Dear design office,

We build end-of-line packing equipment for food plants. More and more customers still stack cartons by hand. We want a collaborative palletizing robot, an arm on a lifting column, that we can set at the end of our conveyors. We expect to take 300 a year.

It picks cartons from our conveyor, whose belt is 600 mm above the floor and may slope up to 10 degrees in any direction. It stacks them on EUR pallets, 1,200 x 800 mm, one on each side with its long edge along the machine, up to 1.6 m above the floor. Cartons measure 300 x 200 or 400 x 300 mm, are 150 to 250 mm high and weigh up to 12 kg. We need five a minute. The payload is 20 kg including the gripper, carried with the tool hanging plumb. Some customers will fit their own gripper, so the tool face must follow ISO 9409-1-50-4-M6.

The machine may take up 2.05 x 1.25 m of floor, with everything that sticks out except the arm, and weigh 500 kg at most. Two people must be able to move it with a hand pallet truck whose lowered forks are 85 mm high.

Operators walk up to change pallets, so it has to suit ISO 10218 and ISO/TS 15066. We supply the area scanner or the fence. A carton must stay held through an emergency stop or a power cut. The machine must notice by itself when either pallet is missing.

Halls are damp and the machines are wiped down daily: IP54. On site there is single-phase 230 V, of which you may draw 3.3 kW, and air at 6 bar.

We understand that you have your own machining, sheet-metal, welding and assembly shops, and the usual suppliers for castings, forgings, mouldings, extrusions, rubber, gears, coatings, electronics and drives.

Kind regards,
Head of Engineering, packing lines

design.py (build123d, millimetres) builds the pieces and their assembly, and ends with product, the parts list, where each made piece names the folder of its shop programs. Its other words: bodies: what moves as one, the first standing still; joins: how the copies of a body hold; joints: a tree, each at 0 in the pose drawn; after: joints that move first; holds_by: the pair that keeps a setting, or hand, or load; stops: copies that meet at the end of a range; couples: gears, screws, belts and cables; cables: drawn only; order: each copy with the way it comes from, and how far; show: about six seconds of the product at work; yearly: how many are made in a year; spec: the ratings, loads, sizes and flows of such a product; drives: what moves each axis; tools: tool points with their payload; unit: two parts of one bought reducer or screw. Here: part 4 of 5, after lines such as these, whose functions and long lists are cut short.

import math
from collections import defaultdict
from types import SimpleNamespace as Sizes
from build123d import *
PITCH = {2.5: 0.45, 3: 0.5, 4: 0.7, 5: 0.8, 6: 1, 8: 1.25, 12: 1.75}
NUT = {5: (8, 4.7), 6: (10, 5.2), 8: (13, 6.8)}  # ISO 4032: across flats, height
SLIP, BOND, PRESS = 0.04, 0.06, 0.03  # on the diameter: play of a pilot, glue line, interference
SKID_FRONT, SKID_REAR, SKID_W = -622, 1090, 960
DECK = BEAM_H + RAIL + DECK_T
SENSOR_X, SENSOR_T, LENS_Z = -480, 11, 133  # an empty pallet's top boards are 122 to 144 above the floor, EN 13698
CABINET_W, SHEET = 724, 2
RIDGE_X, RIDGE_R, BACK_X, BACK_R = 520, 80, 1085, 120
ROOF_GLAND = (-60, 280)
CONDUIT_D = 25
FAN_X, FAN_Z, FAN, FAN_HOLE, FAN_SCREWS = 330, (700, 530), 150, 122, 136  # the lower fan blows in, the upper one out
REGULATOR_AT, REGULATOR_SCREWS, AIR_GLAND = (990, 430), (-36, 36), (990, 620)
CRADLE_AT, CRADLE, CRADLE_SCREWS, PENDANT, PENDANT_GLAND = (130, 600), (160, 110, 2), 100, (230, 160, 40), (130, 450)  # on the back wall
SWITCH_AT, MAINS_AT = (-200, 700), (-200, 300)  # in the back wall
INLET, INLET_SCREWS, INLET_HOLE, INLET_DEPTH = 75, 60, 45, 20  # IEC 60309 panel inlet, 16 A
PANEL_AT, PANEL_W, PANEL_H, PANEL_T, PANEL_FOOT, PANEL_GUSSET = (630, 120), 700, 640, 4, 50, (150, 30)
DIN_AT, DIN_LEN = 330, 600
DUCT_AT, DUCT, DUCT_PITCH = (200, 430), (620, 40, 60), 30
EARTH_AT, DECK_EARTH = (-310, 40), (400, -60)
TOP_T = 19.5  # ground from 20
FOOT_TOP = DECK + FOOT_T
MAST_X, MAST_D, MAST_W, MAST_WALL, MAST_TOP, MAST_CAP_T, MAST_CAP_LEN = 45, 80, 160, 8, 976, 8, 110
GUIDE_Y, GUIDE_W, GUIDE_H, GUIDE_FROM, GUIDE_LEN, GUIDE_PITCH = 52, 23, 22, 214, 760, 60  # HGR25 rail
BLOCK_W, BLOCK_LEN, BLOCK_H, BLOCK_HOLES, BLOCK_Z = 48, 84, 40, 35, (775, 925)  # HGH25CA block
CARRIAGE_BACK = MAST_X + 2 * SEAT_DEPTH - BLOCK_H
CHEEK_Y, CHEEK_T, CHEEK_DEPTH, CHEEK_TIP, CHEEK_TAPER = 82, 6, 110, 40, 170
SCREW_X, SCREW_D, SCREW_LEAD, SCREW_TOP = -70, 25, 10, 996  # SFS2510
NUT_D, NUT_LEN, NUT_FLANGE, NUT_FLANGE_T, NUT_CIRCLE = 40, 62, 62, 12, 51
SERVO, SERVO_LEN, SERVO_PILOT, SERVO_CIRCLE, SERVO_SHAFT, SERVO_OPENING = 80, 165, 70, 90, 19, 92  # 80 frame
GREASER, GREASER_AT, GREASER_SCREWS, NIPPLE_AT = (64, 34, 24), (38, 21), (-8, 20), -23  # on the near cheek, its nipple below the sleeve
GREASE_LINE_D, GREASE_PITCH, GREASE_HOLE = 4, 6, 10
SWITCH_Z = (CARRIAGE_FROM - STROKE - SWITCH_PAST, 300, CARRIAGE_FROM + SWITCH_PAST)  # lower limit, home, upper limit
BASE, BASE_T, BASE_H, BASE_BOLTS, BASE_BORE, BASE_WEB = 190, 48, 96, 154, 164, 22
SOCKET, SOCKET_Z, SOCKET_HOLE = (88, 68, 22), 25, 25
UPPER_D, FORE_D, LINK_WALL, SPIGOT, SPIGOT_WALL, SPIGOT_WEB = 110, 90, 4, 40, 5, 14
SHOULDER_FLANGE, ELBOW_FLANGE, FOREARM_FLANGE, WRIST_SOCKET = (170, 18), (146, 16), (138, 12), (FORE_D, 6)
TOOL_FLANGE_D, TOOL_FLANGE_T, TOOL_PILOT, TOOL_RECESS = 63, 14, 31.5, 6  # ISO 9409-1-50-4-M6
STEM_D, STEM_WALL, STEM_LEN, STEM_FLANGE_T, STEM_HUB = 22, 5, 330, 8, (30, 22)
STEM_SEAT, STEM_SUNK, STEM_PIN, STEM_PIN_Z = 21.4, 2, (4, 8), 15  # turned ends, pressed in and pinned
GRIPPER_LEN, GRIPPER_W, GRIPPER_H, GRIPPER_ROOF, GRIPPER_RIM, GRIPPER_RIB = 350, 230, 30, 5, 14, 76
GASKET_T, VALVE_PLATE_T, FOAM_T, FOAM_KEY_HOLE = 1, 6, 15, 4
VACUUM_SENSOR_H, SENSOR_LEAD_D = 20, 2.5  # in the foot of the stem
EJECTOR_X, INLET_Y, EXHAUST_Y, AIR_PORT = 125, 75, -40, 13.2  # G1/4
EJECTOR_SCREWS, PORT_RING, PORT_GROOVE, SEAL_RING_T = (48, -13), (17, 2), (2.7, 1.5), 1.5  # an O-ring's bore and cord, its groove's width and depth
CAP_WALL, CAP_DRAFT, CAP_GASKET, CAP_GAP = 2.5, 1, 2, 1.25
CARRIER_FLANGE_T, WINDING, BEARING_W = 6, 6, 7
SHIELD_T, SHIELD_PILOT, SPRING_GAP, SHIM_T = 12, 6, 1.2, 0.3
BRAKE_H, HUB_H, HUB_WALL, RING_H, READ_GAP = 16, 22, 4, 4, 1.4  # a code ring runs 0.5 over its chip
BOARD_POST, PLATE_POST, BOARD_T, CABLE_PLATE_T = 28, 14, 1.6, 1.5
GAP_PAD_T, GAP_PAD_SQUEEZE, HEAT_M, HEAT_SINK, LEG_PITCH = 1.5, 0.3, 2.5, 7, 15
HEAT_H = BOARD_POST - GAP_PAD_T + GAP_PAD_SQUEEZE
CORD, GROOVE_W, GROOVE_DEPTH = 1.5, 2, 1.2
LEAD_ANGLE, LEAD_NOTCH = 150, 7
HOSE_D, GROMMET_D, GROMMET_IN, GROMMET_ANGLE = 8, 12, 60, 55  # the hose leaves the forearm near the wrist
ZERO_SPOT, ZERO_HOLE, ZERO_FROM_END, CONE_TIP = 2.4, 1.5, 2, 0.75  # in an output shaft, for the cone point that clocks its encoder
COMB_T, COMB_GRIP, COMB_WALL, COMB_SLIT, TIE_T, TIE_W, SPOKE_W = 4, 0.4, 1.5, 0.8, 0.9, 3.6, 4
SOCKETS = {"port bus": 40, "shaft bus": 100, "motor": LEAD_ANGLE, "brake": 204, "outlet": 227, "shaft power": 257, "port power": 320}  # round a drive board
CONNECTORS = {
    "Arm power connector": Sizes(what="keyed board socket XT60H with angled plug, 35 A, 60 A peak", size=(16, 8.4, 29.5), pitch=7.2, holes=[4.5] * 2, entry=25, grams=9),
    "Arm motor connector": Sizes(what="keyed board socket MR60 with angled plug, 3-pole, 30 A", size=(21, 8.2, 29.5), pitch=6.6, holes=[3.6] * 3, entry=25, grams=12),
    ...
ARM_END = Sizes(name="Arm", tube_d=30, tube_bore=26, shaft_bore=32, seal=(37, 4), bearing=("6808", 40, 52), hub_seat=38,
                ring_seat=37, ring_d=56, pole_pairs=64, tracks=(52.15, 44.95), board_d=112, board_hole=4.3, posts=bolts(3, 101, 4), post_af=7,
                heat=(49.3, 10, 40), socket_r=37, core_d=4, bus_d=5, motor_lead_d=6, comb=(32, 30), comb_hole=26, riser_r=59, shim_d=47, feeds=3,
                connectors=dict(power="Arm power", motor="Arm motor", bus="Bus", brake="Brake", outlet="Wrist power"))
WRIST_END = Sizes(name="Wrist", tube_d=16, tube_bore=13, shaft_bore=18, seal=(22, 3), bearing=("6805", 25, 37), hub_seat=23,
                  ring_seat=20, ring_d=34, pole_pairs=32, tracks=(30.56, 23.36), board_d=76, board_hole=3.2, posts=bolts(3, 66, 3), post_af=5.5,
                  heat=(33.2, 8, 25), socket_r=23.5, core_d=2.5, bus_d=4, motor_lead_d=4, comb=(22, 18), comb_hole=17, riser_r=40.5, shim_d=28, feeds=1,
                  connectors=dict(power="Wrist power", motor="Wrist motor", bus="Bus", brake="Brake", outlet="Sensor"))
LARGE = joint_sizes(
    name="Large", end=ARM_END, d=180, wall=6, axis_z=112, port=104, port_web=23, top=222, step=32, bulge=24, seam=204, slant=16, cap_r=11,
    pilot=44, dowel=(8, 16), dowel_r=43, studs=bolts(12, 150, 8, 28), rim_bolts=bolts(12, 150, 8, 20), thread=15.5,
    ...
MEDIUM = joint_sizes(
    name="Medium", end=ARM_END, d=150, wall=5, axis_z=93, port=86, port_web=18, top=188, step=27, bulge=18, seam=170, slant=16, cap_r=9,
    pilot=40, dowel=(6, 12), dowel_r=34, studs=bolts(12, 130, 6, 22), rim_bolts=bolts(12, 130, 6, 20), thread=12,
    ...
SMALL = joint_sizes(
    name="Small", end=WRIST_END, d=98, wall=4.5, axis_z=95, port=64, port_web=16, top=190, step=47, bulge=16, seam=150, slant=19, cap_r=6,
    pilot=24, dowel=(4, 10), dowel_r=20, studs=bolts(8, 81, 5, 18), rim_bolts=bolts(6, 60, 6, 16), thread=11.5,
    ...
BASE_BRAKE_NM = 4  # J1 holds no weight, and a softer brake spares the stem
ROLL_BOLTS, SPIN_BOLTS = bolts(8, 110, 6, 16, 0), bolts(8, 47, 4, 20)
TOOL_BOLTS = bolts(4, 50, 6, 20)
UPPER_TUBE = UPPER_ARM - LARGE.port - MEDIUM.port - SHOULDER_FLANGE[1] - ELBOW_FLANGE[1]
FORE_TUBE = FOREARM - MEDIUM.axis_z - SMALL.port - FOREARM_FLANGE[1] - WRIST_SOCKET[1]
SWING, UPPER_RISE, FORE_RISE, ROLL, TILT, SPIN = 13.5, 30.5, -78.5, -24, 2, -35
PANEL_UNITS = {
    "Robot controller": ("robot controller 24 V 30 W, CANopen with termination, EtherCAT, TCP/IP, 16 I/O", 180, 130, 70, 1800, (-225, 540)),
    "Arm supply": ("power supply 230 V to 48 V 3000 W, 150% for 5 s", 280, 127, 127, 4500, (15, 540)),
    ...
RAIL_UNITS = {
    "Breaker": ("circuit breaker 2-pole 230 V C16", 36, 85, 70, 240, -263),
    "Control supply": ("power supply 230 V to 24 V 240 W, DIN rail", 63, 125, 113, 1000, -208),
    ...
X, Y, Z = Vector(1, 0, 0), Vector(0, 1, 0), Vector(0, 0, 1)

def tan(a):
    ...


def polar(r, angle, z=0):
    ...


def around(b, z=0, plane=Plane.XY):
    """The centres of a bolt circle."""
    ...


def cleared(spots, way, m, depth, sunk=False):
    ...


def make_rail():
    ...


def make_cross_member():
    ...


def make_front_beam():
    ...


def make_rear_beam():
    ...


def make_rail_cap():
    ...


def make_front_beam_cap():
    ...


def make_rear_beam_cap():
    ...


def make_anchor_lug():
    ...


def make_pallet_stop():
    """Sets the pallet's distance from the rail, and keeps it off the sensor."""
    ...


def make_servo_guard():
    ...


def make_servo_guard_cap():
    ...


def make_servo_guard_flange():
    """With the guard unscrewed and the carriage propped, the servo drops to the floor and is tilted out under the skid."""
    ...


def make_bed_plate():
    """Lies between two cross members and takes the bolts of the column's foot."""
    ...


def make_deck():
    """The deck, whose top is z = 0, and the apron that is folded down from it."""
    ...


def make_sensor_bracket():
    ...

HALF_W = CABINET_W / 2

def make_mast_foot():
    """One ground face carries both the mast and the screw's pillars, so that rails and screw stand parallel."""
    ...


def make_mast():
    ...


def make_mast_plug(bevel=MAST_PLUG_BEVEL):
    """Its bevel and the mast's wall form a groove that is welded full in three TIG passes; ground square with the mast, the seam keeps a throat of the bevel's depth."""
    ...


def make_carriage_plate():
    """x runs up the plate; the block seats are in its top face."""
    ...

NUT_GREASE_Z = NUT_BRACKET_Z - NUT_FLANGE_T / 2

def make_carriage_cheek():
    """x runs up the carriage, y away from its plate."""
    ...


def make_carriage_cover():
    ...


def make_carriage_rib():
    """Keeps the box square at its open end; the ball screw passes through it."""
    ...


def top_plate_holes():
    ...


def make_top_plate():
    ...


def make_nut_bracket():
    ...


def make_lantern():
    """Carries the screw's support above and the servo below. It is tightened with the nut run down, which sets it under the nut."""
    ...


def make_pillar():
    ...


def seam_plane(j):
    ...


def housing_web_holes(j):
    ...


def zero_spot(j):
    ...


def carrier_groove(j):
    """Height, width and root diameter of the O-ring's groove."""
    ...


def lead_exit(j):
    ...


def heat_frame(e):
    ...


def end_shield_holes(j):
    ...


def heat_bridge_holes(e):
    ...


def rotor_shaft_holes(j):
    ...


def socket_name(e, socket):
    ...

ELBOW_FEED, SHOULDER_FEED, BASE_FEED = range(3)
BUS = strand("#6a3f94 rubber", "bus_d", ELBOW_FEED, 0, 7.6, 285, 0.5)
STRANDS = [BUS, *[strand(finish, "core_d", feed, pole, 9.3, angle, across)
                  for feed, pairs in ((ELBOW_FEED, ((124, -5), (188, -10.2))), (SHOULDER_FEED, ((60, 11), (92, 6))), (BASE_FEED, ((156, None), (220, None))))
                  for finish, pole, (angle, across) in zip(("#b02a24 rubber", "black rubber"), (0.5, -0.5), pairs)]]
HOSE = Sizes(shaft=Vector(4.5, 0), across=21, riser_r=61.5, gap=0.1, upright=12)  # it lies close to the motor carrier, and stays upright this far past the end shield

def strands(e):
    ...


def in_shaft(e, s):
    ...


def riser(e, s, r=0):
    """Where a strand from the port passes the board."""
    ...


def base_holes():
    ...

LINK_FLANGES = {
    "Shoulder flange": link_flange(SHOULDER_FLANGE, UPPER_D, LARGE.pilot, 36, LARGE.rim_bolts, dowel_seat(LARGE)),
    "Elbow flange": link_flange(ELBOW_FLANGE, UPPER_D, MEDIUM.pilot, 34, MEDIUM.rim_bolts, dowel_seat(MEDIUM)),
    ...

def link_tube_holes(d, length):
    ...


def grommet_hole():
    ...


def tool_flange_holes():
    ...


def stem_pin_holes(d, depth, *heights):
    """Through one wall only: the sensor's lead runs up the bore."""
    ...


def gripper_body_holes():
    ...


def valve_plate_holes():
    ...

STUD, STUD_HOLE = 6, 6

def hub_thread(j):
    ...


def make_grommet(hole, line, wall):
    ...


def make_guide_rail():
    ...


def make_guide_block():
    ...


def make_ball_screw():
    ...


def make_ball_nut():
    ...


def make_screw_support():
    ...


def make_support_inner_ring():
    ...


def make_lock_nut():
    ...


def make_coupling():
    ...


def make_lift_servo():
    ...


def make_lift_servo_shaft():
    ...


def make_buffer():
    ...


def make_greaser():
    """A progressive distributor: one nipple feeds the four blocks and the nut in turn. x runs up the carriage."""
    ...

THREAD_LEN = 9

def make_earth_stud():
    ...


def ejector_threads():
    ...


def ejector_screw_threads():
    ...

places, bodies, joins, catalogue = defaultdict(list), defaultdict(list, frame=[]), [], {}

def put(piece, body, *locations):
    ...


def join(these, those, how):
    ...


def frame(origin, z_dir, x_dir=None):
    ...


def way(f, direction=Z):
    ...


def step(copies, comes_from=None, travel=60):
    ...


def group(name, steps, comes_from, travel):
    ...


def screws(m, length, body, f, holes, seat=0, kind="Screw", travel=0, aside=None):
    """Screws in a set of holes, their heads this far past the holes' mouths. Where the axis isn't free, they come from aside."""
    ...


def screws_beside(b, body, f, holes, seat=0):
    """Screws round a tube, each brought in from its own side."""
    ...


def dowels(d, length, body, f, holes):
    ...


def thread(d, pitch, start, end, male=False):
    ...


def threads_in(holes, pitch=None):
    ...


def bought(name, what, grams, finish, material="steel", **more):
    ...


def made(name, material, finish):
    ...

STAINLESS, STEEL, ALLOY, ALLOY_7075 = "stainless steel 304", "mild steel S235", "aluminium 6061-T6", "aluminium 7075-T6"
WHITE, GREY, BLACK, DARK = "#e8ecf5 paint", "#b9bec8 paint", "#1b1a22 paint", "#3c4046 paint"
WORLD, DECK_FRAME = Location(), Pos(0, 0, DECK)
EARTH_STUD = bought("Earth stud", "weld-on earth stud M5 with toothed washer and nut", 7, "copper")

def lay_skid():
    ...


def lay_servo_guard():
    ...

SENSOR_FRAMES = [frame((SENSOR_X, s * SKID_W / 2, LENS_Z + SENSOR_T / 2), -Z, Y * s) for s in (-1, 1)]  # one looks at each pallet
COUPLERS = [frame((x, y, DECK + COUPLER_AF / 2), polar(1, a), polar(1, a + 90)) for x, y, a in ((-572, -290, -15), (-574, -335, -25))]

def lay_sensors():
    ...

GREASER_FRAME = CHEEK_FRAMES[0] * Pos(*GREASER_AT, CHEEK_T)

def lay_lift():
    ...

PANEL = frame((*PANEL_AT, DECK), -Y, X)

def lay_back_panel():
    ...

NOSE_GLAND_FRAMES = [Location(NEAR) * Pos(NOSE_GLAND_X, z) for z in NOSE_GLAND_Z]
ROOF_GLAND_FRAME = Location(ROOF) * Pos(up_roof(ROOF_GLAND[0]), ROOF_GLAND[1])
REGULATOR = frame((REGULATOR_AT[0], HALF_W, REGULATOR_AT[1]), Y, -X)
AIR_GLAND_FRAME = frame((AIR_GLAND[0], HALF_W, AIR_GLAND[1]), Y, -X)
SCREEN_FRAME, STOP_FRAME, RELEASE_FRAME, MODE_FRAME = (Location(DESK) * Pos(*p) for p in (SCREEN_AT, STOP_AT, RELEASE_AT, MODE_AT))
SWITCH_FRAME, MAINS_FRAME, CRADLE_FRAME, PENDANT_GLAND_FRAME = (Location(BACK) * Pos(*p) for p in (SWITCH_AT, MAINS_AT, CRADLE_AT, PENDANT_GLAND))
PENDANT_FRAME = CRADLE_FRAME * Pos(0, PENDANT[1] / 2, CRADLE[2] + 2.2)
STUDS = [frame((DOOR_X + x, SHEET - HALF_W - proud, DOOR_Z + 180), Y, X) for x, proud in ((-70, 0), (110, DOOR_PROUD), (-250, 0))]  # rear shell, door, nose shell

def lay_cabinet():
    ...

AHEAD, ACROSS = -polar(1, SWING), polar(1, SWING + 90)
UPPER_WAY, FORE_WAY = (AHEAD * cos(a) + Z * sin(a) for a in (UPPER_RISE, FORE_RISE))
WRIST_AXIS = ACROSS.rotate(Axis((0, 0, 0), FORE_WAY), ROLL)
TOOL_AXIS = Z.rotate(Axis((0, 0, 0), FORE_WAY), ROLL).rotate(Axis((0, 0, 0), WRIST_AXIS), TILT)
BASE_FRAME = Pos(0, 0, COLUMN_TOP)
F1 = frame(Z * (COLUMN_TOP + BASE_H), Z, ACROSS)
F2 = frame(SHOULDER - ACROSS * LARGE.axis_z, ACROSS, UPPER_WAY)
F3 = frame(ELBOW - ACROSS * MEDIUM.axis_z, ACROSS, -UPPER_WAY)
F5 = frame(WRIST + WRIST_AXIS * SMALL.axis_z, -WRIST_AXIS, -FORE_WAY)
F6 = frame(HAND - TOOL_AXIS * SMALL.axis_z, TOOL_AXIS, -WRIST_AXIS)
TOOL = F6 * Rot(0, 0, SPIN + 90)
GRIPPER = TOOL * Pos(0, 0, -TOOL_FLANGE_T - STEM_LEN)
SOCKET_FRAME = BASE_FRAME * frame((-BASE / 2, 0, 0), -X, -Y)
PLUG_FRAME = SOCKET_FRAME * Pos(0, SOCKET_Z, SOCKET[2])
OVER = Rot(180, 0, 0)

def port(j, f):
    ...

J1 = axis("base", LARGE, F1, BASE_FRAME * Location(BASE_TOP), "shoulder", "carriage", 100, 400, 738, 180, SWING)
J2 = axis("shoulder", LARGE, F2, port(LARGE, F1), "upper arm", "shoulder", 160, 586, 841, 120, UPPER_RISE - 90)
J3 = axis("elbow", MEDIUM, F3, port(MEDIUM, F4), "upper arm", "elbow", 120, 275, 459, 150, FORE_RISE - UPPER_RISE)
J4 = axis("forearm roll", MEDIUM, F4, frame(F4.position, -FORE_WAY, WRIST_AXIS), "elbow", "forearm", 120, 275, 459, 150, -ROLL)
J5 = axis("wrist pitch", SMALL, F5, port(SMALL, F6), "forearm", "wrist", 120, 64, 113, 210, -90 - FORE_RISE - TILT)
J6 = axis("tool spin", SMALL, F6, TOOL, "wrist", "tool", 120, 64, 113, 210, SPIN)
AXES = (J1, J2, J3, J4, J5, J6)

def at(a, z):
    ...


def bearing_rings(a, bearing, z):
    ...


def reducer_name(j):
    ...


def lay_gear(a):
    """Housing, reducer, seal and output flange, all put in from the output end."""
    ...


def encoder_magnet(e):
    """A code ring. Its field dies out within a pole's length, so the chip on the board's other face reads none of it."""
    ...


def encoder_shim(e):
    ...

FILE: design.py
def lay_motor(a):
    """The cartridge: carrier, motor, bearings, brake and wave generator."""
    j, e, n, up = a.j, a.j.end, a.j.name, way(a.f)
    brake_name, brake_nm = ("Base brake", BASE_BRAKE_NM) if a is J1 else (n + " brake", j.brake_nm)
    motor, brake = f"frameless servo motor {j.stator_d}, 48 V {j.watts} W, {j.motor_nm} N m", f"spring-applied brake 48 V 8 W, {brake_nm} N m"
    carrier, shaft = put(made(n + " motor carrier", ALLOY, "aluminium"), a.housing_on, a.f), put(made(n + " rotor shaft", "alloy steel 42CrMo4", "steel"), a.rotor, a.f)
    z, width, _ = carrier_groove(j)
    catalogue[n + " O-ring"] = {"bought": f"ORING {j.web_bore - 2.5}x{CORD}"}
    o_ring = put(n + " O-ring", a.housing_on, at(a, z + width / 2))
    a.stator = put(bought(n + " stator", motor, j.grams[3], "copper"), a.housing_on, at(a, j.stator_at))
    a.magnets = put(bought(n + " rotor", motor, j.grams[4], "blackened steel"), a.rotor, at(a, j.stator_at + 5))
    front, rear = bearing_rings(a, j.bearing, j.front_bearing_at), bearing_rings(a, e.bearing, j.rear_bearing_at)
    spring = put(bought(e.name + " wave spring", f"wave washer for bearing {j.bearing[0]}, 0.5 thick, free height 2.5", 1, "blackened steel", "spring steel"), a.housing_on, at(a, j.front_bearing_at - SPRING_GAP))
    a.wave = put(bought(n + " wave generator", reducer_name(j), j.grams[2], "steel"), a.rotor, a.f)
    body = put(bought(brake_name, brake, j.grams[5], "blackened steel"), a.housing_on, at(a, j.shield_top))
    disc = put(bought(brake_name + " disc", brake, j.grams[6], "steel", threads=threads_in(hub_thread(j))), a.rotor, at(a, j.shield_top))
    ring = put(encoder_magnet(e), a.rotor, at(a, j.motor_ring_at))
    shim = put(encoder_shim(e), a.rotor, at(a, j.motor_ring_at - SHIM_T))
    seal = put(bought(e.name + " inner seal", f"lip seal G {e.tube_d} x {e.seal[0]} x {e.seal[1]} NBR", 2, "black rubber", "rubber NBR"), a.rotor, at(a, j.nose_at + 0.2))
    bridge = at(a, j.shield_top) * heat_frame(e)
    a.heat_bridge = put(made(e.name + " heat bridge", ALLOY, "aluminium"), a.housing_on, bridge)
    join(seal, shaft, "press")
    join(a.stator, carrier, "glue")
    join(front[0] + rear[0], shaft, "press")
    join(a.magnets + disc + ring, shaft, "glue")  # the brake's hub takes retaining compound as well as its set screw
    shield, holes = at(a, j.shield_at), end_shield_holes(j)
    return [step(carrier), step(o_ring, -up, 15), step(spring, up, 70), step(front[0] + front[1], up, 70), step(a.stator, up, 60),
            *group(a.rotor, [step(shaft), step(seal, -up, 10), step(a.magnets, up, 90)], up, j.barrel_top - j.nose_at + 5),
            step(put(made(n + " end shield", ALLOY, "aluminium"), a.housing_on, shield), up, 45),
            screws(j.shield_bolts.m, j.shield_bolts.length, a.housing_on, shield, holes[0]), step(rear[0] + rear[1], up, 45),
            step(a.wave, -up, 20), screws(j.wave_bolts.m, j.wave_bolts.length, a.rotor, a.f, rotor_shaft_holes(j)[0], -4),
            step(body + disc, up, 35), screws(j.brake_bolts.m, j.brake_bolts.length, a.housing_on, shield, holes[1], -BRAKE_H),
            screws(3, 4, a.rotor, at(a, j.shield_top), hub_thread(j), SLIP / 2, "Set screw"), step(shim, up, 10), step(ring, up, 10),
            step(a.heat_bridge, up, 30), screws(HEAT_M, 25, a.housing_on, bridge, heat_bridge_holes(e))]


def standoffs(a, z, length):
    e, m = a.j.end, a.j.end.posts.m
    ends = [thread(m, PITCH[m], (0, 0, 0), (0, 0, -STUD), True), thread(m, PITCH[m], (0, 0, length), (0, 0, length - STUD_HOLE - 1))]
    name = bought(f"Standoff M{m}x{length}", f"hexagon spacer M{m} x {length}, male and female", round(length * e.post_af ** 2 / 160), "brass", "brass", threads=ends)
    return step(put(name, a.housing_on, *[a.f * Pos(p) for p in around(e.posts, z)]), way(a.f), 15)


def connector(a, socket):
    """The name of the pair in one of a board's places. The bus ends in the last board's free socket."""
    return "Bus terminator" if (a, socket) == (J6, "shaft bus") else socket_name(a.j.end, socket)


def lay_board(a):
    e, f = a.j.end, at(a, a.j.board_at)
    board = put(made(e.name + " drive board", "FR4", "green"), a.housing_on, f)
    pairs = []
    for socket, angle in SOCKETS.items():
        if (a, socket) in ((J1, "port power"), (J2, "shaft power")):  # not fitted: each of these two ends a feed of its own
            continue
        c = CONNECTORS[name := connector(a, socket)]
        pairs += put(bought(name, c.what, c.grams, "#e0b920 plastic" if c.pitch > 2 else "#e6e3dc plastic", "PA66"), a.housing_on, f * Rot(0, 0, angle) * Pos(e.socket_r, 0, BOARD_T))
    join(pairs, board, "solder")
    return group(a.name + " board", [step(board), step(pairs, way(a.f), 10)], way(a.f), 60)


def lay_inside(a):
    """From the cap end: cartridge, board, output encoder and cable plate."""
    j, e, n, up = a.j, a.j.end, a.j.name, way(a.f)
    steps = [*group(a.name + " motor", lay_motor(a), up, j.top), screws(j.carrier_bolts.m, j.carrier_bolts.length, a.housing_on, a.f, housing_web_holes(j)[1], -CARRIER_FLANGE_T, travel=j.top - j.web_top)]
    pad = put(made(e.name + " gap pad", "silicone", "#7fa3c4 rubber"), a.housing_on, at(a, j.shield_top + HEAT_H - GAP_PAD_SQUEEZE / 2) * heat_frame(e))
    join(pad, a.heat_bridge, "glue")
    steps += [step(pad, up, 10), standoffs(a, j.shield_top, BOARD_POST), *lay_board(a), standoffs(a, j.board_at + BOARD_T, PLATE_POST)]
    at_hub, at_spot = a.output * Pos(0, 0, j.output_ring_at), zero_spot(j).spots[0]
    hub, ring = put(made(e.name + " encoder hub", ALLOY, "aluminium"), a.output_on, at_hub), put(encoder_magnet(e), a.output_on, at_hub)
    shim = put(encoder_shim(e), a.output_on, at_hub * Pos(0, 0, RING_H))
    cone = bought("Cone point screw M3x4", "set screw ISO 4027 M3x4", 0.15, "blackened steel", threads=[thread(3, PITCH[3], (0, 0, 0), (0, 0, -2.8), True)])
    point = put(cone, a.output_on, a.output * frame(at_spot + X * ((ZERO_SPOT - CONE_TIP) / 2 - 4), -X))
    sleeve = put(made(e.name + " cable sleeve", "acetal (POM)", "white plastic"), a.output_on, at(a, j.tube_top))
    plate = put(made(e.name + " cable plate", "aluminium 5052-H32", "aluminium"), a.housing_on, at(a, j.plate_at))
    join(ring, hub, "glue")
    steps += [step(sleeve, up), *group(a.name + " encoder", [step(hub), step(shim, -up, 10), step(ring, -up, 10)], up, 60), step(point, way(a.output, -X), 6),
              step(plate, up), standoffs(a, j.plate_at + CABLE_PLATE_T, j.cap_post)]
    a.combs = [put(made(f"{e.name} {side} comb", "rubber NBR", "black rubber"), a.housing_on, at(a, j.plate_at + CABLE_PLATE_T)) for side in ("shaft", "port")]
    join(sum(a.combs, []), plate, "glue")
    return steps + [step(sum(a.combs, []), up, 20)]


def lay_joint(a):
    """A joint is closed, run in and calibrated on the bench, and fitted as one."""
    return lay_gear(a) + lay_inside(a)


def lay_studs(a, body):
    """In the neighbour that an output flange is fastened to; they stand as high as their nuts."""
    b, top = a.j.studs, a.j.rim_t + NUT[a.j.studs.m][1]
    name = bought(f"Stud M{b.m}x{b.length}", f"stud DIN 976 M{b.m}x{b.length}, 10.9", round(b.m ** 2 * b.length / 200), "blackened steel", threads=[thread(b.m, PITCH[b.m], (0, 0, 0), (0, 0, -b.length), True)])
    return step(put(name, body, *[a.output * Pos(p) for p in around(b, top)]), way(a.f), b.length)


def lay_nuts(a):
    """Each nut slides in over the tip of its stud; then the band goes over them."""
    j, b, up = a.j, a.j.studs, way(a.f)
    catalogue[f"Nut M{b.m}"] = {"bought": f"ISO4032 M{b.m}"}
    steps = []
    for p in around(b, j.rim_t):
        out = Vector(p.X, p.Y).normalized()
        nut = put(f"Nut M{b.m}", a.output_on, a.output * frame(p, Z, Z.cross(out)))
        steps.append({"put": nut, "path": [list(up * (NUT[b.m][1] + 0.15)), list(way(a.output, out) * 3 * b.m)]})
    band = put(made(j.name + " joint band", "silicone", "#e8ecf5 rubber"), a.output_on, a.output)
    join(band, a.flange, "press")
    return steps + [{"put": band, "in_place": "opened"}]


def lay_cap(a):
    """Once the harness is threaded and lies in its combs."""
    j, e, up = a.j, a.j.end, way(a.f)
    steps = []
    for side, comb in zip(("shaft", "port"), a.combs):
        tie = put(bought(f"{e.name} {side} tie", f"cable tie {TIE_W} x 140", 0.6, "white plastic", "PA66", flexible=True), a.housing_on, at(a, j.plate_at + CABLE_PLATE_T + (COMB_T - TIE_W) / 2))
        join(tie, comb, "tie")
        steps.append({"put": tie, "in_place": "tied"})
    gasket = put(made(j.name + " cap gasket", "foam", "black foam"), a.housing_on, a.f * Location(seam_plane(j)))
    join(gasket, a.housing, "glue")
    return steps + [step(gasket, up, 90), step(put(made(j.name + " cap", "ABS", "#0e0d14 plastic"), a.housing_on, a.f), up, 90),
                    screws(e.posts.m, 8, a.housing_on, a.f, cleared(around(e.posts, j.boss_at + CAP_WALL), -Z, e.posts.m, 1), kind="Button screw")]


def tube_screws(body, f, d, length, end):
    return [screws(4, 10, body, f, h, 0.22, "Countersunk screw") for h in link_tube_holes(d, length)[4 * end:4 * end + 4]]


def lay_stem():
    """The flanges are pressed on with their dowel holes in line, and pinned."""
    ends = TOOL * Pos(0, 0, -TOOL_FLANGE_T) * OVER, GRIPPER
    flanges, stem = put(made("Stem flange", STAINLESS, "stainless steel"), "tool", *ends), put(made("Stem", STAINLESS, "stainless steel"), "tool", GRIPPER)
    steps = [step(stem), step(flanges[:1], TOOL_AXIS, 30), step(flanges[1:], -TOOL_AXIS, 30)]
    join(stem, flanges, "press")
    for f, flange in zip(ends, flanges):
        for holes in stem_pin_holes(STEM_HUB[0], STEM_PIN[1], STEM_PIN_Z):
            pin = dowels(*STEM_PIN, "tool", f, holes)
            join(pin, [flange] + stem, "press")
            steps.append(step(pin, way(f, -holes.way), 25))
    return steps


def lay_gripper():
    under = GRIPPER * Pos(0, 0, -GRIPPER_H)
    at_plate, up = under * Pos(0, 0, -0.8 * GASKET_T - VALVE_PLATE_T), TOOL_AXIS
    plate, foam = put(made("Valve plate", "aluminium 5052-H32", "#eeeef0 paint"), "tool", at_plate), put(made("Foam pad", "foam", "#3a3338 foam"), "tool", at_plate * Pos(0, 0, -FOAM_T))
    body, pin = put(made("Gripper body", ALLOY, "#25232a paint"), "tool", GRIPPER), dowels(6, 12, "tool", GRIPPER, gripper_body_holes()[3])
    sensor = bought("Vacuum sensor", "miniature vacuum sensor 0 to -1 bar, 5 V, port M5 with sealing ring", 6, "chrome", "brass", threads=[thread(5, PITCH[5], (0, 0, 0), (0, 0, -4), True)])
    join(pin, body, "press")
    join(foam, plate, "glue")
    air = [thread(AIR_PORT, 1.337, (0, 0, 0), (0, 0, -GRIPPER_ROOF - 8), True)]
    ejector = bought("Ejector", "multistage vacuum ejector with suction screen, flange-mounted, 6 bar, 300 l/min, G1/4", 200, "#2f5fa8 anodised aluminium", "aluminium",
                     threads=threads_in(ejector_threads(), 1.337) + threads_in(ejector_screw_threads()))
    at_ejector, at_inlet = GRIPPER * Pos(EJECTOR_X, 0, -GRIPPER_ROOF), GRIPPER * Pos(EJECTOR_X, INLET_Y)
    catalogue["Port O-ring"] = {"bought": "ORING {}x{}".format(*PORT_RING)}
    rings = put("Port O-ring", "tool", *[at_ejector * Pos(0, y, -PORT_GROOVE[1] / 2) for y in (INLET_Y, EXHAUST_Y, *EJECTOR_SCREWS)])
    steps = [step(body), step(pin, up, 20), step(put(sensor, "tool", GRIPPER * Pos(0, 0, -TOOL_RECESS)), up, 20),
             *group("ejector", [step(put(ejector, "tool", at_ejector)), step(rings, up, 10)], -up, 40), screws(4, 12, "tool", GRIPPER, gripper_body_holes()[5], kind="Button screw"),
             step(put(bought("Sealing ring", "sealing ring DIN 7603 A 13.5 x 17 for G1/4", 1, "copper", "copper"), "tool", at_inlet), up, 20),
             step(put(bought("Push fitting", "push-in fitting G1/4 for 8 mm hose", 20, "chrome", "brass", threads=air), "tool", at_inlet * Pos(0, 0, SEAL_RING_T)), up, 20),
             step(put(bought("Silencer", "flat sintered silencer G1/4", 12, "chrome", "brass", threads=air), "tool", GRIPPER * Pos(EJECTOR_X, EXHAUST_Y)), up, 20),
             step(put(made("Gripper gasket", "rubber EPDM", "black rubber"), "tool", under * Pos(0, 0, -0.9 * GASKET_T)), -up), step(plate, -up),
             screws(4, 16, "tool", at_plate, valve_plate_holes()[0], 0.22, "Countersunk screw"), step(foam, -up),
             *group("stem", lay_stem(), up, 30),
             *screws_beside(TOOL_BOLTS, "tool", GRIPPER, gripper_body_holes()[1], -STEM_FLANGE_T)]
    return [*group("gripper", steps, -up, 40), *screws_beside(TOOL_BOLTS, "tool", TOOL, tool_flange_holes()[2], -STEM_FLANGE_T)]


def lay_arm():
    def link_end(name, body, f):
        return put(made(name, ALLOY, BLACK), body, f)

    def clock(flange, name, j, body, f):
        """The dowel that sets the direction of the next axis."""
        pin = dowels(*j.dowel, body, f, LINK_FLANGES[name].dowel)
        join(pin, flange, "press")
        return step(pin, way(f, -Z), 20)

    pins = dowels(8, 30, "carriage", BASE_FRAME * Pos(0, 0, -TOP_T), top_plate_holes()[1])
    socket = put(bought("Base socket", "heavy-duty socket, keyed, 48 V, 6 x 40 A, 6-pole control and air modules", 320, "#6d726f paint", "aluminium"), "carriage", SOCKET_FRAME)
    plug = put(bought("Base plug", "heavy-duty plug with side entry hood, keyed, 48 V, 6 x 40 A", 220, "black plastic", "PA6"), "carriage", PLUG_FRAME)
    join(pins, ["Top plate-1"], "press")
    join(plug, socket, "press")  # held by its contacts and a locking lever, which isn't drawn
    steps = [step(pins, Z, 30), step(put(made("Arm base", "aluminium A356", WHITE), "carriage", BASE_FRAME), Z, 30),
             screws(12, 65, "carriage", BASE_FRAME, base_holes()[3]),
             step(socket, -X, 30), screws(4, 16, "carriage", BASE_FRAME, base_holes()[4], -8, travel=45), step(plug, -X, 20),
             lay_studs(J1, "carriage"), *group("base joint", lay_joint(J1), Z, 30), *lay_nuts(J1),
             lay_studs(J2, "shoulder"), *group("shoulder joint", lay_joint(J2), ACROSS, 30), *lay_nuts(J2)]

    root, tip = port(LARGE, F2), port(MEDIUM, F3)
    at_tube = root * Pos(0, 0, SHOULDER_FLANGE[1])
    tube = put(made("Upper arm tube", ALLOY, "#24222b paint"), "upper arm", at_tube)
    ends = link_end("Shoulder flange", "upper arm", root) + link_end("Elbow flange", "upper arm", tip)
    join(tube, ends, "glue")
    link = [step(tube), step(ends[:1], -UPPER_WAY), step(ends[1:], UPPER_WAY), *[s for end in (0, 1) for s in tube_screws("upper arm", at_tube, UPPER_D, UPPER_TUBE, end)],
            clock(ends[:1], "Shoulder flange", LARGE, "upper arm", root), clock(ends[1:], "Elbow flange", MEDIUM, "upper arm", tip)]
    steps += [*group("upper arm", link, UPPER_WAY, 30), *screws_beside(LARGE.rim_bolts, "upper arm", root, LINK_FLANGES["Shoulder flange"].bolts),
              *group("elbow joint", lay_joint(J3), UPPER_WAY, 30), *screws_beside(MEDIUM.rim_bolts, "upper arm", tip, LINK_FLANGES["Elbow flange"].bolts),
              *group("forearm roll joint", [*lay_joint(J4), lay_studs(J3, "elbow")], -ACROSS, 30), *lay_nuts(J3)]

    root, tip = J4.output * OVER, port(SMALL, F5)
    at_tube = root * Pos(0, 0, FOREARM_FLANGE[1])
    tube = put(made("Forearm tube", ALLOY, "#24222b paint"), "forearm", at_tube)
    ends = link_end("Forearm flange", "forearm", root) + link_end("Wrist socket", "forearm", tip)
    join(tube, ends, "glue")
    hole = grommet_hole()
    grommet = put(bought("Hose grommet", "grommet 12 x 8", 1, "black rubber", "rubber"), "forearm", at_tube * frame(hole.spots[0], -hole.way))
    join(grommet, tube, "snap")
    link = [*lay_joint(J5), *group("wrist socket", [step(ends[1:]), clock(ends[1:], "Wrist socket", SMALL, "forearm", tip)], -FORE_WAY, 20),
            screws(SMALL.rim_bolts.m, SMALL.rim_bolts.length, "forearm", tip, LINK_FLANGES["Wrist socket"].bolts),
            step(tube, -FORE_WAY), step(ends[:1], -FORE_WAY), *[s for end in (0, 1) for s in tube_screws("forearm", at_tube, FORE_D, FORE_TUBE, end)],
            step(grommet, way(at_tube, -hole.way), 15)]
    steps += [*group("forearm", link, FORE_WAY, 30), *screws_beside(ROLL_BOLTS, "forearm", root, LINK_FLANGES["Forearm flange"].bolts),
              *group("tool spin joint", [*lay_joint(J6), lay_studs(J5, "wrist")], WRIST_AXIS, 30), *lay_nuts(J5)]

    flange = put(made("Tool flange", ALLOY_7075, WHITE), "tool", TOOL)
    pin = dowels(6, 12, "tool", TOOL, tool_flange_holes()[3])
    join(pin, flange, "press")
    return steps + [step(flange, -TOOL_AXIS, 20), screws(SPIN_BOLTS.m, SPIN_BOLTS.length, "tool", TOOL, tool_flange_holes()[1]), step(pin, -TOOL_AXIS, 20), *lay_gripper(),
                    *[s for a in AXES for s in lay_cap(a)]]


order = [*lay_skid(), *lay_lift(), *lay_servo_guard(), *lay_back_panel(), *lay_cabinet(), *lay_sensors(), *lay_arm()]


def copies(name, shape):
    return [place * shape for place in places[name]]


# ================================================================ Cables and hoses
BEND = 3.3  # bend radius in diameters
RED, BLUE, GREEN, VIOLET, BLACK_LEAD, GREY_LEAD = "#b02a24 rubber", "#2b4f9e rubber", "#4f9a3c rubber", "#6a3f94 rubber", "black rubber", "#7d8288 rubber"
ORANGE, PALE = "#d9772a rubber", "#e6e3dc rubber"


def on(body, f, *points):
    return [(body, (f * Pos(Vector(p))).position) for p in points]


def fixed(*points):
    return on("frame", WORLD, *points)


def laid(d, path):
    """Straight runs between the corners of a path, each corner rounded."""
    legs = [b - a for (_, a), (_, b) in zip(path, path[1:])]
    through = [(*path[0], legs[0].normalized())]
    for (body, p), a, b in zip(path[1:], legs, legs[1:]):
        t = min(BEND * d * tan(a.get_angle(b) / 2), (p - through[-1][1]).length, b.length - 1)
        through += [(body, q, w) for q, w in ((p - a.normalized() * t, a.normalized()), (p + b.normalized() * t, b.normalized())) if (q - through[-1][1]).length > 1][:1 + (t > 1)]
    return through + [(*path[-1], legs[-1].normalized())]


def draped(path):
    """A free curve through the points; the first and the last only say where it comes from and goes."""
    ways = [(b - a).normalized() for (_, a), (_, b) in zip(path, path[1:])]
    return [(*stop, w) for stop, w in zip(path[1:], [ways[0], *[(a + b).normalized() for a, b in zip(ways[1:], ways[2:-1])], ways[-1]])]

def cable(d, finish, through):
    return {"d": d, "finish": finish, "through": [[body, [round(v, 2) for v in p], [round(v, 4) for v in w]] for body, p, w in through]}


def lead(d, finish, *paths):
    return cable(d, finish, laid(d, sum(paths, [])))


def crest(j):
    """How high the leads arch under the cap."""
    return j.top - CAP_WALL - 4.5


def to_socket(a, name, pole=0):
    """Down into a straight plug, or into the side of an angled one."""
    angle, plug = SOCKETS[name], CONNECTORS[connector(a, name)]
    _, depth, height = plug.size
    p, board = polar(a.j.end.socket_r, angle) + polar(pole * plug.pitch, angle + 90), a.j.board_at + BOARD_T
    if plug.entry:
        return on(a.housing_on, a.f, p + polar((-1 if name.startswith("shaft") else 1) * depth / 2, angle, board + plug.entry))
    return on(a.housing_on, a.f, p + Z * crest(a.j), p + Z * (board + height))


def up_shaft(a, s):
    """Straight up the hollow shaft and through its comb."""
    p = in_shaft(a.j.end, s)
    return on(a.housing_on, a.f, p + Z * a.j.shield_top, p + Z * crest(a.j))


def up_from_port(a, s):
    """Up beside the motor, and through the comb on the port's side."""
    j, e = a.j, a.j.end
    mouth, high, low = in_shaft(e, s), riser(e, s), riser(e, s, j.barrel_d / 2 + e.bus_d - 0.6)
    z = j.axis_z + mouth.X
    rise = [low + Z * z, low + Z * (j.shield_top - 6), high + Z * (j.board_at + 4)] if low.X > high.X else [high + Z * z]
    if s is HOSE:
        low = riser(e, s, (j.barrel_d + HOSE_D) / 2 + s.gap)
        rise = [low + Z * z, low + Z * (j.shield_top + s.upright), high + Z * (j.board_at + 4)]
    return on(a.housing_on, a.f, (j.port + 5, mouth.Y, z), *rise, high + Z * crest(j))


def hop(a, b, s):
    """One strand from the board of one joint to that of the next."""
    def end(c, by_port):
        socket = "outlet" if (c, b, s.socket) == (J4, J5, "power") else ("port " if by_port else "shaft ") + s.socket
        return (up_from_port(c, s) if by_port else up_shaft(c, s)) + to_socket(c, socket, s.pole)

    return lead(getattr(b.j.end, s.d), s.finish, end(a, a in (J1, J2))[::-1], end(b, b is not J2))


def from_base(s):
    """From the base's socket to under its place in the shaft of J1."""
    under = BASE_FRAME.inverse() * F1 * Pos(s.shaft)
    x, y, _ = under.position
    return on("carriage", BASE_FRAME, (-BASE / 2 - SOCKET[2] + 14, y, SOCKET_Z - x), (x, y, SOCKET_Z - x))


def feed(s):
    """One strand from the base to the first board that it feeds. It passes the joints before that one unbroken."""
    if s is BUS or s.feed == BASE_FEED:
        path = up_shaft(J1, s) + to_socket(J1, "shaft " + s.socket, s.pole)
    else:
        path = up_shaft(J1, s) + up_from_port(J1, s)[::-1] + up_shaft(J2, s)
        path += to_socket(J2, "port power", s.pole) if s.feed == SHOULDER_FEED else up_from_port(J2, s)[::-1] + up_from_port(J3, s) + to_socket(J3, "port power", s.pole)
    return lead(getattr(ARM_END, s.d), s.finish, from_base(s), path)


def motor_leads(a):
    j, e = a.j, a.j.end
    z, out = lead_exit(j).Z, j.barrel_d / 2 + BEND * e.motor_lead_d
    brake_z, past, angle = j.shield_top + 6, e.board_d / 2 + 6, SOCKETS["brake"]
    return [lead(e.motor_lead_d, ORANGE, on(a.housing_on, a.f, polar(j.stator_d / 2 - 2.5, LEAD_ANGLE, z), polar(out, LEAD_ANGLE, z), polar(out, LEAD_ANGLE, crest(j))), to_socket(a, "motor")),
            lead(2.5, BLUE, on(a.housing_on, a.f, polar(j.brake_d / 2, angle, brake_z), polar(past, angle, brake_z), polar(past, angle, crest(j))), to_socket(a, "brake"))]


def arm_hose():
    inside = from_base(HOSE)
    for a in (J1, J2, J3, J4):
        passage = up_shaft(a, HOSE) + up_from_port(a, HOSE)[::-1]
        inside += passage if a in (J1, J2) else passage[::-1]
    tube, exit_at = J4.output * OVER * Pos(0, 0, FOREARM_FLANGE[1]), FORE_TUBE - GROMMET_IN
    out = FORE_D / 2 + 2 + BEND * HOSE_D
    inside += on("forearm", tube, (0, 0, exit_at), polar(out, GROMMET_ANGLE, exit_at), polar(out, GROMMET_ANGLE, exit_at + 60))
    outside = (inside[-2:] + on("wrist", F6, (38, 66, 90), (-25, 62, 42), (-64, 0, 26), (-41, -62, 2), (5, -80, -32), (46, -58, -62))
               + on("tool", GRIPPER, (48, -52, 225), (105, 25, 130), (EJECTOR_X, INLET_Y, 20 + SEAL_RING_T), (EJECTOR_X, INLET_Y, 0)))
    return cable(HOSE_D, PALE, laid(HOSE_D, inside) + draped(outside)[1:])


def vacuum_lead():
    return lead(SENSOR_LEAD_D, GREY_LEAD, on("tool", GRIPPER, (0, 0, VACUUM_SENSOR_H - TOOL_RECESS)), up_shaft(J6, HOSE), to_socket(J6, "outlet"))


def arm_cables():
    conduit = (on("carriage", PLUG_FRAME, (0, 0, 14), (-36, 0, 14)) + on("carriage", BASE_FRAME, (-98, 150, 14), (10, 215, -110))
               + on("frame", ROOF_GLAND_FRAME, (60, 0, 130), (0, 0, 27), (0, 0, 0)))
    return [cable(CONDUIT_D, BLACK_LEAD, draped(conduit) + laid(CONDUIT_D, conduit[-2:])[1:]), arm_hose(), vacuum_lead(),
            *[feed(s) for s in STRANDS],
            *[hop(a, b, s) for a, b in zip(AXES, AXES[1:]) for s in strands(WRIST_END) if s is BUS or a not in (J1, J2)], *[c for a in AXES for c in motor_leads(a)]]


LOWER, UPPER = 0, 1  # the two ducts
DUCT_Z = 30


def terminal(name, duct, dx, d, lane):
    """From a unit's terminal into a duct, through a slot or over its wall."""
    side = 1 if duct == UPPER else -1
    if name in PANEL_UNITS:
        _, _, h, depth, _, (x, y) = PANEL_UNITS[name]
        y, z = y - side * (h / 2 - 18), depth - 5
    else:
        _, _, h, depth, _, x = RAIL_UNITS[name]
        y, z = DIN_AT + side * (h / 2 - 16), depth - 6 + d / 2
    dive = [(x + dx, DUCT_AT[duct] + lane, DUCT_Z)] if z - DUCT_Z > 2 * BEND * d else []
    return on("frame", PANEL, (x + dx, y, z), (x + dx, DUCT_AT[duct] + lane, z), *dive)


def wire(d, finish, duct, lane, a, b):
    return lead(d, finish, terminal(a[0], duct, a[1], d, lane), terminal(b[0], duct, b[1], d, lane)[::-1])


def out_of_duct(d, duct, lane, a, x):
    """From a terminal along its duct and out of one end, as far as this x."""
    return terminal(a[0], duct, a[1], d, lane) + on("frame", PANEL, (x - PANEL_AT[0], DUCT_AT[duct] + lane, DUCT_Z))


def panel_wires():
    block, relay, first, second, supply, bus, branches = "Terminal block", "Safety relay", "First contactor", "Second contactor", "Arm supply", "Bus fuse", "Branch fuses"
    mains = [wire(7, GREY_LEAD, LOWER, 3, ("Breaker", 0), ("Mains filter", -15)), wire(7, GREY_LEAD, LOWER, -3, ("Mains filter", 15), (block, -60)),
             wire(6, GREY_LEAD, UPPER, 8, (block, -60), ("Control supply", 0)), wire(7, GREY_LEAD, UPPER, -2, (block, -62), (supply, -60)),
             wire(7, GREY_LEAD, UPPER, 4, (block, -58), ("Lift drive", -18)), wire(6, GREY_LEAD, LOWER, 8, (block, -58), ("Logic supply", -45))]
    control = [wire(4, BLUE, LOWER, 0, ("Control supply", 0), (branches, 10)), wire(6, BLUE, UPPER, 9, (branches, 10), (block, 2)),
               wire(6, BLUE, UPPER, 13, (block, -3), ("Robot controller", 30)), wire(4, BLUE, UPPER, -13, (block, 0), (relay, -18)),
               wire(3, BLUE, UPPER, -6, (relay, -8), (first, -17)), wire(3, BLUE, LOWER, 4, (relay, 0), (second, -17)), wire(4, BLUE, UPPER, 6, (relay, 16), ("Lift drive", -6)),
               wire(5, VIOLET, UPPER, 0, ("Robot controller", 60), ("Lift drive", 4)), wire(4, VIOLET, UPPER, 10, ("Robot controller", -30), (relay, -26)),
               wire(4, VIOLET, UPPER, -10, (relay, 28), (block, 57)),
               wire(3, BLUE, LOWER, -6, (block, 57), ("Air valve", 0)), wire(3, BLUE, LOWER, 6, (block, 63), ("Pressure switch", 0))]
    arm_bus = [wire(7, RED, UPPER, 2, (supply, 30), (first, -5)), wire(7, RED, LOWER, 10, (first, -5), (second, -5)), wire(7, RED, UPPER, -9, (second, -5), (bus, 0)),
               wire(7, BLACK_LEAD, UPPER, -5, (supply, 60), (block, -30)), wire(6, RED, UPPER, -8, (bus, 26), ("Braking shunt", -5)), wire(4, BLACK_LEAD, UPPER, 9, (block, 30), ("Braking shunt", 25)),
               *[wire(4, RED, LOWER, 5 * k - 9, (bus, 26 * k - 26), (block, 30 * k - 63)) for k in range(3)]]
    safe_cores = [wire(3, RED, LOWER, 12, ("Logic supply", 45), (branches, -10)), wire(3, BLACK_LEAD, LOWER, -11, ("Logic supply", 15), (block, -27)),
                  wire(4, VIOLET, LOWER, 13, (branches, -10), (first, 11)), wire(4, VIOLET, UPPER, -3, (first, 11), (second, 11)),
                  wire(4, VIOLET, LOWER, -13, (second, 11), (block, 60)), wire(3, VIOLET, LOWER, -2, (branches, 0), (block, -3))]
    return mains + control + arm_bus + safe_cores


def into_conduit(s):
    return on("frame", ROOF_GLAND_FRAME, s.shaft * 0.85 - Z * 200, s.shaft * 0.85)


def cabinet_cables():
    block, face_y = "Terminal block", PANEL_AT[1] - DUCT_Z
    high = DECK + DUCT_AT[UPPER]
    runs = []
    for k, s in enumerate(STRANDS):
        d, dx, x = getattr(ARM_END, s.d), 60 if s is BUS else 30 * s.feed - 60 + 6 * s.pole, 175 + 5 * k
        runs.append(lead(d, s.finish, out_of_duct(d, UPPER, 4.5 * k - 13, (block, dx), x), fixed((x, ROOF_GLAND[1], high + 4.5 * k - 13)), into_conduit(s)))
    for k, (d, finish) in enumerate(((9, ORANGE), (6, VIOLET))):
        x, z = SCREW_X - 5 + 11 * k, FOOT_TOP + 8
        runs.append(lead(d, finish, out_of_duct(d, UPPER, -10 * k, ("Lift drive", 13 + 9 * k), 225 - 12 * k),
                         fixed((225 - 12 * k, face_y, z), (225 - 12 * k, 11 * k - 165, z), (x, 11 * k - 165, z), (x, -SERVO / 2, z))))
    for k, z in enumerate(SWITCH_Z):
        x, y, aside, floor = 105 + 6 * k, MAST_W / 2 + 4 + 5 * k, face_y + 28 + 5 * k, SWITCH_Z[0]
        floor_run = fixed((245 + 5 * k, face_y, floor), (245 + 5 * k, aside, floor), (190, aside, floor), (150, y, floor))
        riser = [(x, y, floor), (x, y, z)] if k else []
        runs.append(lead(4, BLACK_LEAD, out_of_duct(4, LOWER, 5 * k, (block, 4 * k - 4), 245 + 5 * k), floor_run, fixed(*riser, (CARRIAGE_BACK + 78, y, z))))
    for k, z in enumerate(FAN_Z):
        x, y = 240 + 6 * k, HALF_W - 27
        runs.append(lead(4, BLACK_LEAD, out_of_duct(4, UPPER, -6 - 5 * k, (block, 27 + 6 * k), x), fixed((x, y, high), (x, y, z), (FAN_X - FAN_HOLE / 2, y, z))))
    contacts = (0, 0, -110), (0, 0, -SHEET - 50)
    for d, finish, source, x, f, ends in ((6, VIOLET, ("Robot controller", 0), 1005, SCREEN_FRAME, ((60, 0, -120), (60, 0, -38))),
                                          (5, BLUE, ("Safety relay", 3), 1020, STOP_FRAME, contacts), (5, BLUE, (block, 63), 1030, RELEASE_FRAME, contacts),
                                          (5, BLUE, ("Safety relay", -2), 1012, MODE_FRAME, contacts)):
        runs.append(lead(d, finish, out_of_duct(d, UPPER, 8, source, x), fixed((x, face_y, 860)), on("frame", f, *ends)))
    runs.append(lead(6, BLUE, out_of_duct(6, UPPER, -13, ("Safety relay", 9), 274), fixed((274, -300, high - 13)), on("frame", NOSE_GLAND_FRAMES[0], (0, 0, -62), (0, 0, -THREAD_LEN))))
    inside = out_of_duct(7, UPPER, -4, ("Safety relay", 22), 1045) + fixed((1045, face_y, PENDANT_GLAND[1] + 60), (1045, *PENDANT_GLAND)) + on("frame", PENDANT_GLAND_FRAME, (0, 0, 22))
    loop = on("frame", PENDANT_GLAND_FRAME, (0, 0, 0), (0, 0, 22), (15, -60, 55), (60, -150, 45), (115, -60, 28)) + on("frame", PENDANT_FRAME, (95, -PENDANT[1] / 2, 20), (95, 0, 20))
    runs.append(cable(7, BLACK_LEAD, laid(7, inside) + draped(loop)[1:]))  # the pendant's lead is 5 m long, and hangs in coils
    earth = on("frame", PANEL, (*EARTH_AT, 5), (*EARTH_AT, 100))
    inlet, knob = (BACK_X - INLET_DEPTH, *MAINS_AT), (BACK_X - SHEET - 50, *SWITCH_AT)
    return runs + [
        lead(7, GREY_LEAD, fixed(inlet, Vector(inlet) - X * 25, (inlet[0] - 25, SWITCH_AT[0], SWITCH_AT[1] - 22))),
        lead(7, GREY_LEAD, out_of_duct(7, UPPER, -10, ("Breaker", 0), 990), fixed((990, *SWITCH_AT), knob)),
        lead(4, GREEN, fixed(Vector(inlet) + Y * 12, (1000, MAINS_AT[0] + 12, MAINS_AT[1]), (1000, PANEL_AT[1] - 100, DECK + 20)), earth[::-1]),
        lead(4, GREEN, earth, on("frame", STUDS[0], (0, 0, 120), (0, 0, 12))),
        lead(4, GREEN, earth, on("frame", DECK_FRAME, (*DECK_EARTH, 50), (*DECK_EARTH, 12))),
        lead(4, GREEN, on("frame", STUDS[0], (-4, 0, 5), (-45, 0, 40)), on("frame", STUDS[2], (45, 0, 40), (4, 0, 5))),
        lead(4, GREEN, on("frame", STUDS[0], (0, -4, 5), (0, -45, 25), (50, -60, 70)), on("door", STUDS[1], (-20, -60, 70), (0, -45, 25), (0, -4, 5)))]


def air_lines():
    valve, switch = PANEL_UNITS["Air valve"], PANEL_UNITS["Pressure switch"]
    (x, y), (u, _), z = valve[-1], switch[-1], 20
    return [lead(HOSE_D, RED, on("frame", REGULATOR, (25, 0, 35), (70, 0, 35), (70, 190, 70), (0, 190, 70)), on("frame", AIR_GLAND_FRAME, (0, 0, -HALF_W + PANEL_AT[1] - z)),
                 on("frame", PANEL, (AIR_GLAND[0] - PANEL_AT[0], y, z), (x + valve[1] / 2, y, z))),
            lead(HOSE_D, PALE, on("frame", PANEL, (x - valve[1] / 2, y, z), (u + switch[1] / 2, y, z))),
            lead(HOSE_D, PALE, on("frame", PANEL, (u - switch[1] / 2, y, z), (75, y, z), (75, DUCT_AT[LOWER], z), (165 - PANEL_AT[0], DUCT_AT[LOWER], z)),
                 fixed((165, ROOF_GLAND[1], DECK + DUCT_AT[LOWER])), into_conduit(HOSE))]


def grease_lines():
    """Up from the distributor: round the carriage plate into the gap between the blocks, and through the cheek to the nut."""
    x, y, z = (GREASER_FRAME * Pos(GREASER[0] / 2, 0, GREASER[2] - 8)).position
    behind, low, high = CARRIAGE_BACK + 7, BLOCK_Z[0] + BLOCK_LEN / 2, BLOCK_Z[1] - BLOCK_LEN / 2
    ends = [(-1, low, low + 15), (1, low, low + 21), (1, high, high - 21), (-1, high, high - 15)]
    paths = [[(u, y, z), (u, y, level), (behind, y, level), (behind, side * GUIDE_Y, level), (behind, side * GUIDE_Y, end)]
             for k, (side, end, level) in enumerate(ends) for u in [x + (2 - k) * GREASE_PITCH]]
    u = x - 2 * GREASE_PITCH
    paths.append([(u, y, z), (u, y, high - 30), (SCREW_X, y, high + 10), (SCREW_X, y, NUT_GREASE_Z), (SCREW_X, -NUT_FLANGE / 2, NUT_GREASE_Z)])
    return [lead(GREASE_LINE_D, PALE, on("carriage", WORLD, *path)) for path in paths]


def sensor_leads():
    d, pigtail, z, edge, front = 6, 4, DECK + 3.5, -SKID_W / 2, SKID_FRONT
    loops = [[(-345, -425, 335), (-335, -440, 255), (-385, -435, z + 16), (-460, -365, z + 2)], [(-375, -412, 245), (-405, -425, z + 14), (-470, -395, z + 2)]]
    tails = [[(front - 18, -258, DECK + 4), (front - 18, -222, DECK + 4), (front + 12, -165, z), (front + 26, 0, z), (front + 26, 250, z),
              (-565, 440, z), (-546, 1 - edge, z + 1), (-532, 9 - edge, 165), (-512, 5 - edge, 138)],  # across the deck to the far rail
             [(front - 18, -318, DECK + 4), (front - 22, -355, DECK + 4), (front + 20, -392, z + 1), (-545, -440, z), (-526, edge - 1, z + 1), (-516, edge - 9, 165), (-504, edge - 6, 138)]]
    leads = []
    for k, (gland_at, coupler, sensor) in enumerate(zip(NOSE_GLAND_FRAMES[1:], COUPLERS, SENSOR_FRAMES[::-1])):
        x = 262 + 6 * k
        inside = out_of_duct(d, LOWER, -4 - 5 * k, ("Terminal block", 27 + 6 * k), x) + fixed((x, -300, DECK + DUCT_AT[LOWER])) + on("frame", gland_at, (0, 0, -62), (0, 0, 22))
        outside = on("frame", gland_at, (0, 0, 0), (0, 0, 22)) + fixed(*loops[k]) + on("frame", coupler, (0, 0, 45), (0, 0, 0))
        leads += [cable(d, BLACK_LEAD, laid(d, inside) + draped(outside)[1:]),
                  cable(pigtail, BLACK_LEAD, draped(on("frame", coupler, (0, 0, 0), (0, 0, -45)) + fixed(*tails[k]) + on("frame", sensor, (24, 2, SENSOR_T / 2), (40, 2, SENSOR_T / 2))))]
    return leads


# Supply rails. Grey, blue and violet leads, and the black ones to fans and sensors, have all their cores in one sheath; the red and black ones of the arm are single cores.
#   230 V 16 A: inlet > main switch > C16 breaker > filter > terminal block > control, logic and arm supply, lift drive (1 kW, 18 A peak) (grey, 3 x 2.5 mm2).
#   Earth: inlet > panel stud > deck stud, and > rear shell stud > door stud and nose stud (green, 4 mm2). The lift servo has its earth in its lead.
#   24 V 10 A: control supply > three 4 A fuses > terminal block (blue) > controller and screen; safety relay; two fans, air valve, pressure switch and sensors.
#   48 V bus, 62 A, 94 A for 5 s: arm supply > first contactor > second contactor (16 mm2) > braking shunt, and three feeds of 35 A, 60 A peak, each with its own
#     fuse > terminal block > conduit > base socket (red and black, 6 mm2). At rated torque and full speed they carry:
#     base feed > J1 alone, 33 A (60 A at its peak); shoulder feed > J2 alone, 32 A (46 A); elbow feed > J3, 19 A (31 A) > J4, which only holds
#     while the arm palletizes > 15 A fuse on its board > J5 and J6, 6 A each (2.5 mm2). The controller keeps the sum within the supply's rating.
#   48 V control, 3 A: logic supply > 2 A fuses, so no motor can pull it down. The arm's violet cable has five cores: CAN high and low, LOGIC, GATE and BRAKE.
#     Each length has its screen on the 0 V pin of the plug nearer the cabinet only, so no motor current returns through the bus plugs. Each board returns through
#     the black core of its feed, which is neither switched nor fused; the 0 V of arm, logic and control supply are joined at the terminal block.
#     LOGIC is always on. GATE, the only supply of the gate drivers, and BRAKE, the only supply of the brake coils, pass the second and third poles of both contactors.
# Drivers and inputs.
#   J1 to J4 motors: bridge of the joint's arm board, 35 A, 60 A peak; J5, J6: wrist board, 10 A, 30 A peak (orange lead, three phases). Each phase has a shunt, read both ways.
#   Joint brakes, 48 V 0.17 A: two low-side switches in series on the same board (blue lead). Both code rings of a joint are read by chips on its board, to 20 bits (19 in the wrist).
#   Boards: each makes 5 V and 3.3 V from LOGIC and 12 V from GATE. The CAN bus runs from the controller, board to board, to a terminator on the board of J6.
#   Vacuum sensor: 5 V and an analogue input on the board of J6 (grey lead, up the stem). The arm lifts only when it reads a carton, and sets it down if the air pressure falls.
#   Lift servo and its brake: lift drive (orange lead); its encoder: violet lead. The drive takes EtherCAT from the controller and STO from the safety relay.
#     Its own braking resistor takes the energy of the sinking column.
#   Two limit switches, home sensor, two pallet sensors, pressure switch: controller inputs through the terminal block. Air valve: controller output.
#   Safety relay, a controller with two processors: both stop buttons, the mode key, the pendant's enabling switch, and through the guard socket the two fields of the
#     site's scanner, or its fence, and an outside stop, two channels each. It lies on the CAN bus, takes the frames of both encoders of every joint with their own
#     checksums, and compares them: so it has speed and place twice, and the torque from the gear's twist. Automatic with the fields clear: full speed, outside the
#     zone of screen and keys. Outer field entered: 250 mm/s and 150 N. Inner field, which takes in the screen, or fence open: monitored standstill.
#     Teach: 250 mm/s, only while the enabling switch is held, whatever the guard says.
#   A stop button or a broken limit has the drives brake; after 0.5 s the relay drops both contactors and STO: bridges, gate drivers and brake coils are then dead,
#     whatever the boards do. The valve is open at rest, so the carton stays held.
#   Release key, held with the drives off: puts 48 V on GATE and BRAKE, but not on the bus. The board of the joint chosen on the screen shorts its motor through the
#     three low sides, then opens the brake, and closes it again over 4 degrees a second. On its shorted windings J2 sinks at about 3.5 degrees a second, stretched
#     and laden. One of the brake's two switches is held on by the gate drivers' 12 V, so no brake opens while its bridge can't short the motor.
# Air, 6 bar: regulator > red hose > valve > pressure switch > conduit > pale hose through the arm > ejector.
cables = [*arm_cables(), *panel_wires(), *cabinet_cables(), *air_lines(), *grease_lines(), *sensor_leads()]


def reach(seconds, lift, swing, upper, fore, spin):
    """A move of the whole arm that ends with the gripper level."""
    values = (swing - SWING, upper - UPPER_RISE, fore - upper - J3.angle, ROLL, fore - FORE_RISE + TILT, spin - SPIN)
    return {"move": {"lift": lift, **{a.name: value for a, value in zip(AXES, values)}}, "seconds": seconds}


show = [reach(1.4, -260, 0, 30, -72, 0), reach(1, -120, 0, 52, -52, 0), reach(1.8, -120, 90, 36, -28, -90), reach(1.1, -330, 90, 18, -44, -90),
        {"move": {"lift": 0, **{a.name: 0 for a in AXES}}, "seconds": 1.7}]

if __name__ == "__main__":
    assembly = Compound(children=[
        *copies("Rail", make_rail()),  # Rail
        *copies("Cross member", make_cross_member()),  # Cross member
        *copies("Rail cap", make_rail_cap()),  # Rail cap
        *copies("Front beam", make_front_beam()),  # Front beam
        *copies("Front beam cap", make_front_beam_cap()),  # Front beam cap
        *copies("Rear beam", make_rear_beam()),  # Rear beam
        *copies("Rear beam cap", make_rear_beam_cap()),  # Rear beam cap
        *copies("Anchor lug", make_anchor_lug()),  # Anchor lug
        *copies("Bed plate", make_bed_plate()),  # Bed plate
        *copies("Deck", make_deck()),  # Deck
        *copies("Earth stud", make_earth_stud()),  # Earth stud
        *copies("Sensor bracket", make_sensor_bracket()),  # Sensor bracket
        *copies("Servo guard", make_servo_guard()),  # Servo guard
        *copies("Servo guard cap", make_servo_guard_cap()),  # Servo guard cap
        *copies("Servo guard flange", make_servo_guard_flange()),  # Servo guard flange
        *copies("Pallet stop", make_pallet_stop()),  # Pallet stop
        *copies("Mast foot", make_mast_foot()),  # Mast foot
        *copies("Mast", make_mast()),  # Mast
        *copies("Mast plug", make_mast_plug()),  # Mast plug
        *copies("Guide rail", make_guide_rail()),  # Guide rail
        *copies("Buffer", make_buffer()),  # Buffer
        *copies("Pillar", make_pillar()),  # Pillar
        *copies("Ball screw", make_ball_screw()),  # Ball screw
        *copies("Ball nut", make_ball_nut()),  # Ball nut
        *copies("Screw support", make_screw_support()),  # Screw support
        *copies("Support inner ring", make_support_inner_ring()),  # Support inner ring
        *copies("Lock nut", make_lock_nut()),  # Lock nut
        *copies("Coupling", make_coupling()),  # Coupling
        *copies("Lift servo", make_lift_servo()),  # Lift servo
        *copies("Lift servo shaft", make_lift_servo_shaft()),  # Lift servo shaft
        *copies("Lantern", make_lantern()),  # Lantern
        *copies("Carriage plate", make_carriage_plate()),  # Carriage plate
        *copies("Carriage cheek", make_carriage_cheek()),  # Carriage cheek
        *copies("Carriage rib", make_carriage_rib()),  # Carriage rib
        *copies("Carriage cover", make_carriage_cover()),  # Carriage cover
        *copies("Top plate", make_top_plate()),  # Top plate
        *copies("Guide block", make_guide_block()),  # Guide block
        *copies("Nut bracket", make_nut_bracket()),  # Nut bracket
        *copies("Grease distributor", make_greaser()),  # Grease distributor
        *copies("Line grommet", make_grommet(GREASE_HOLE, GREASE_LINE_D, CHEEK_T)),  # Line grommet
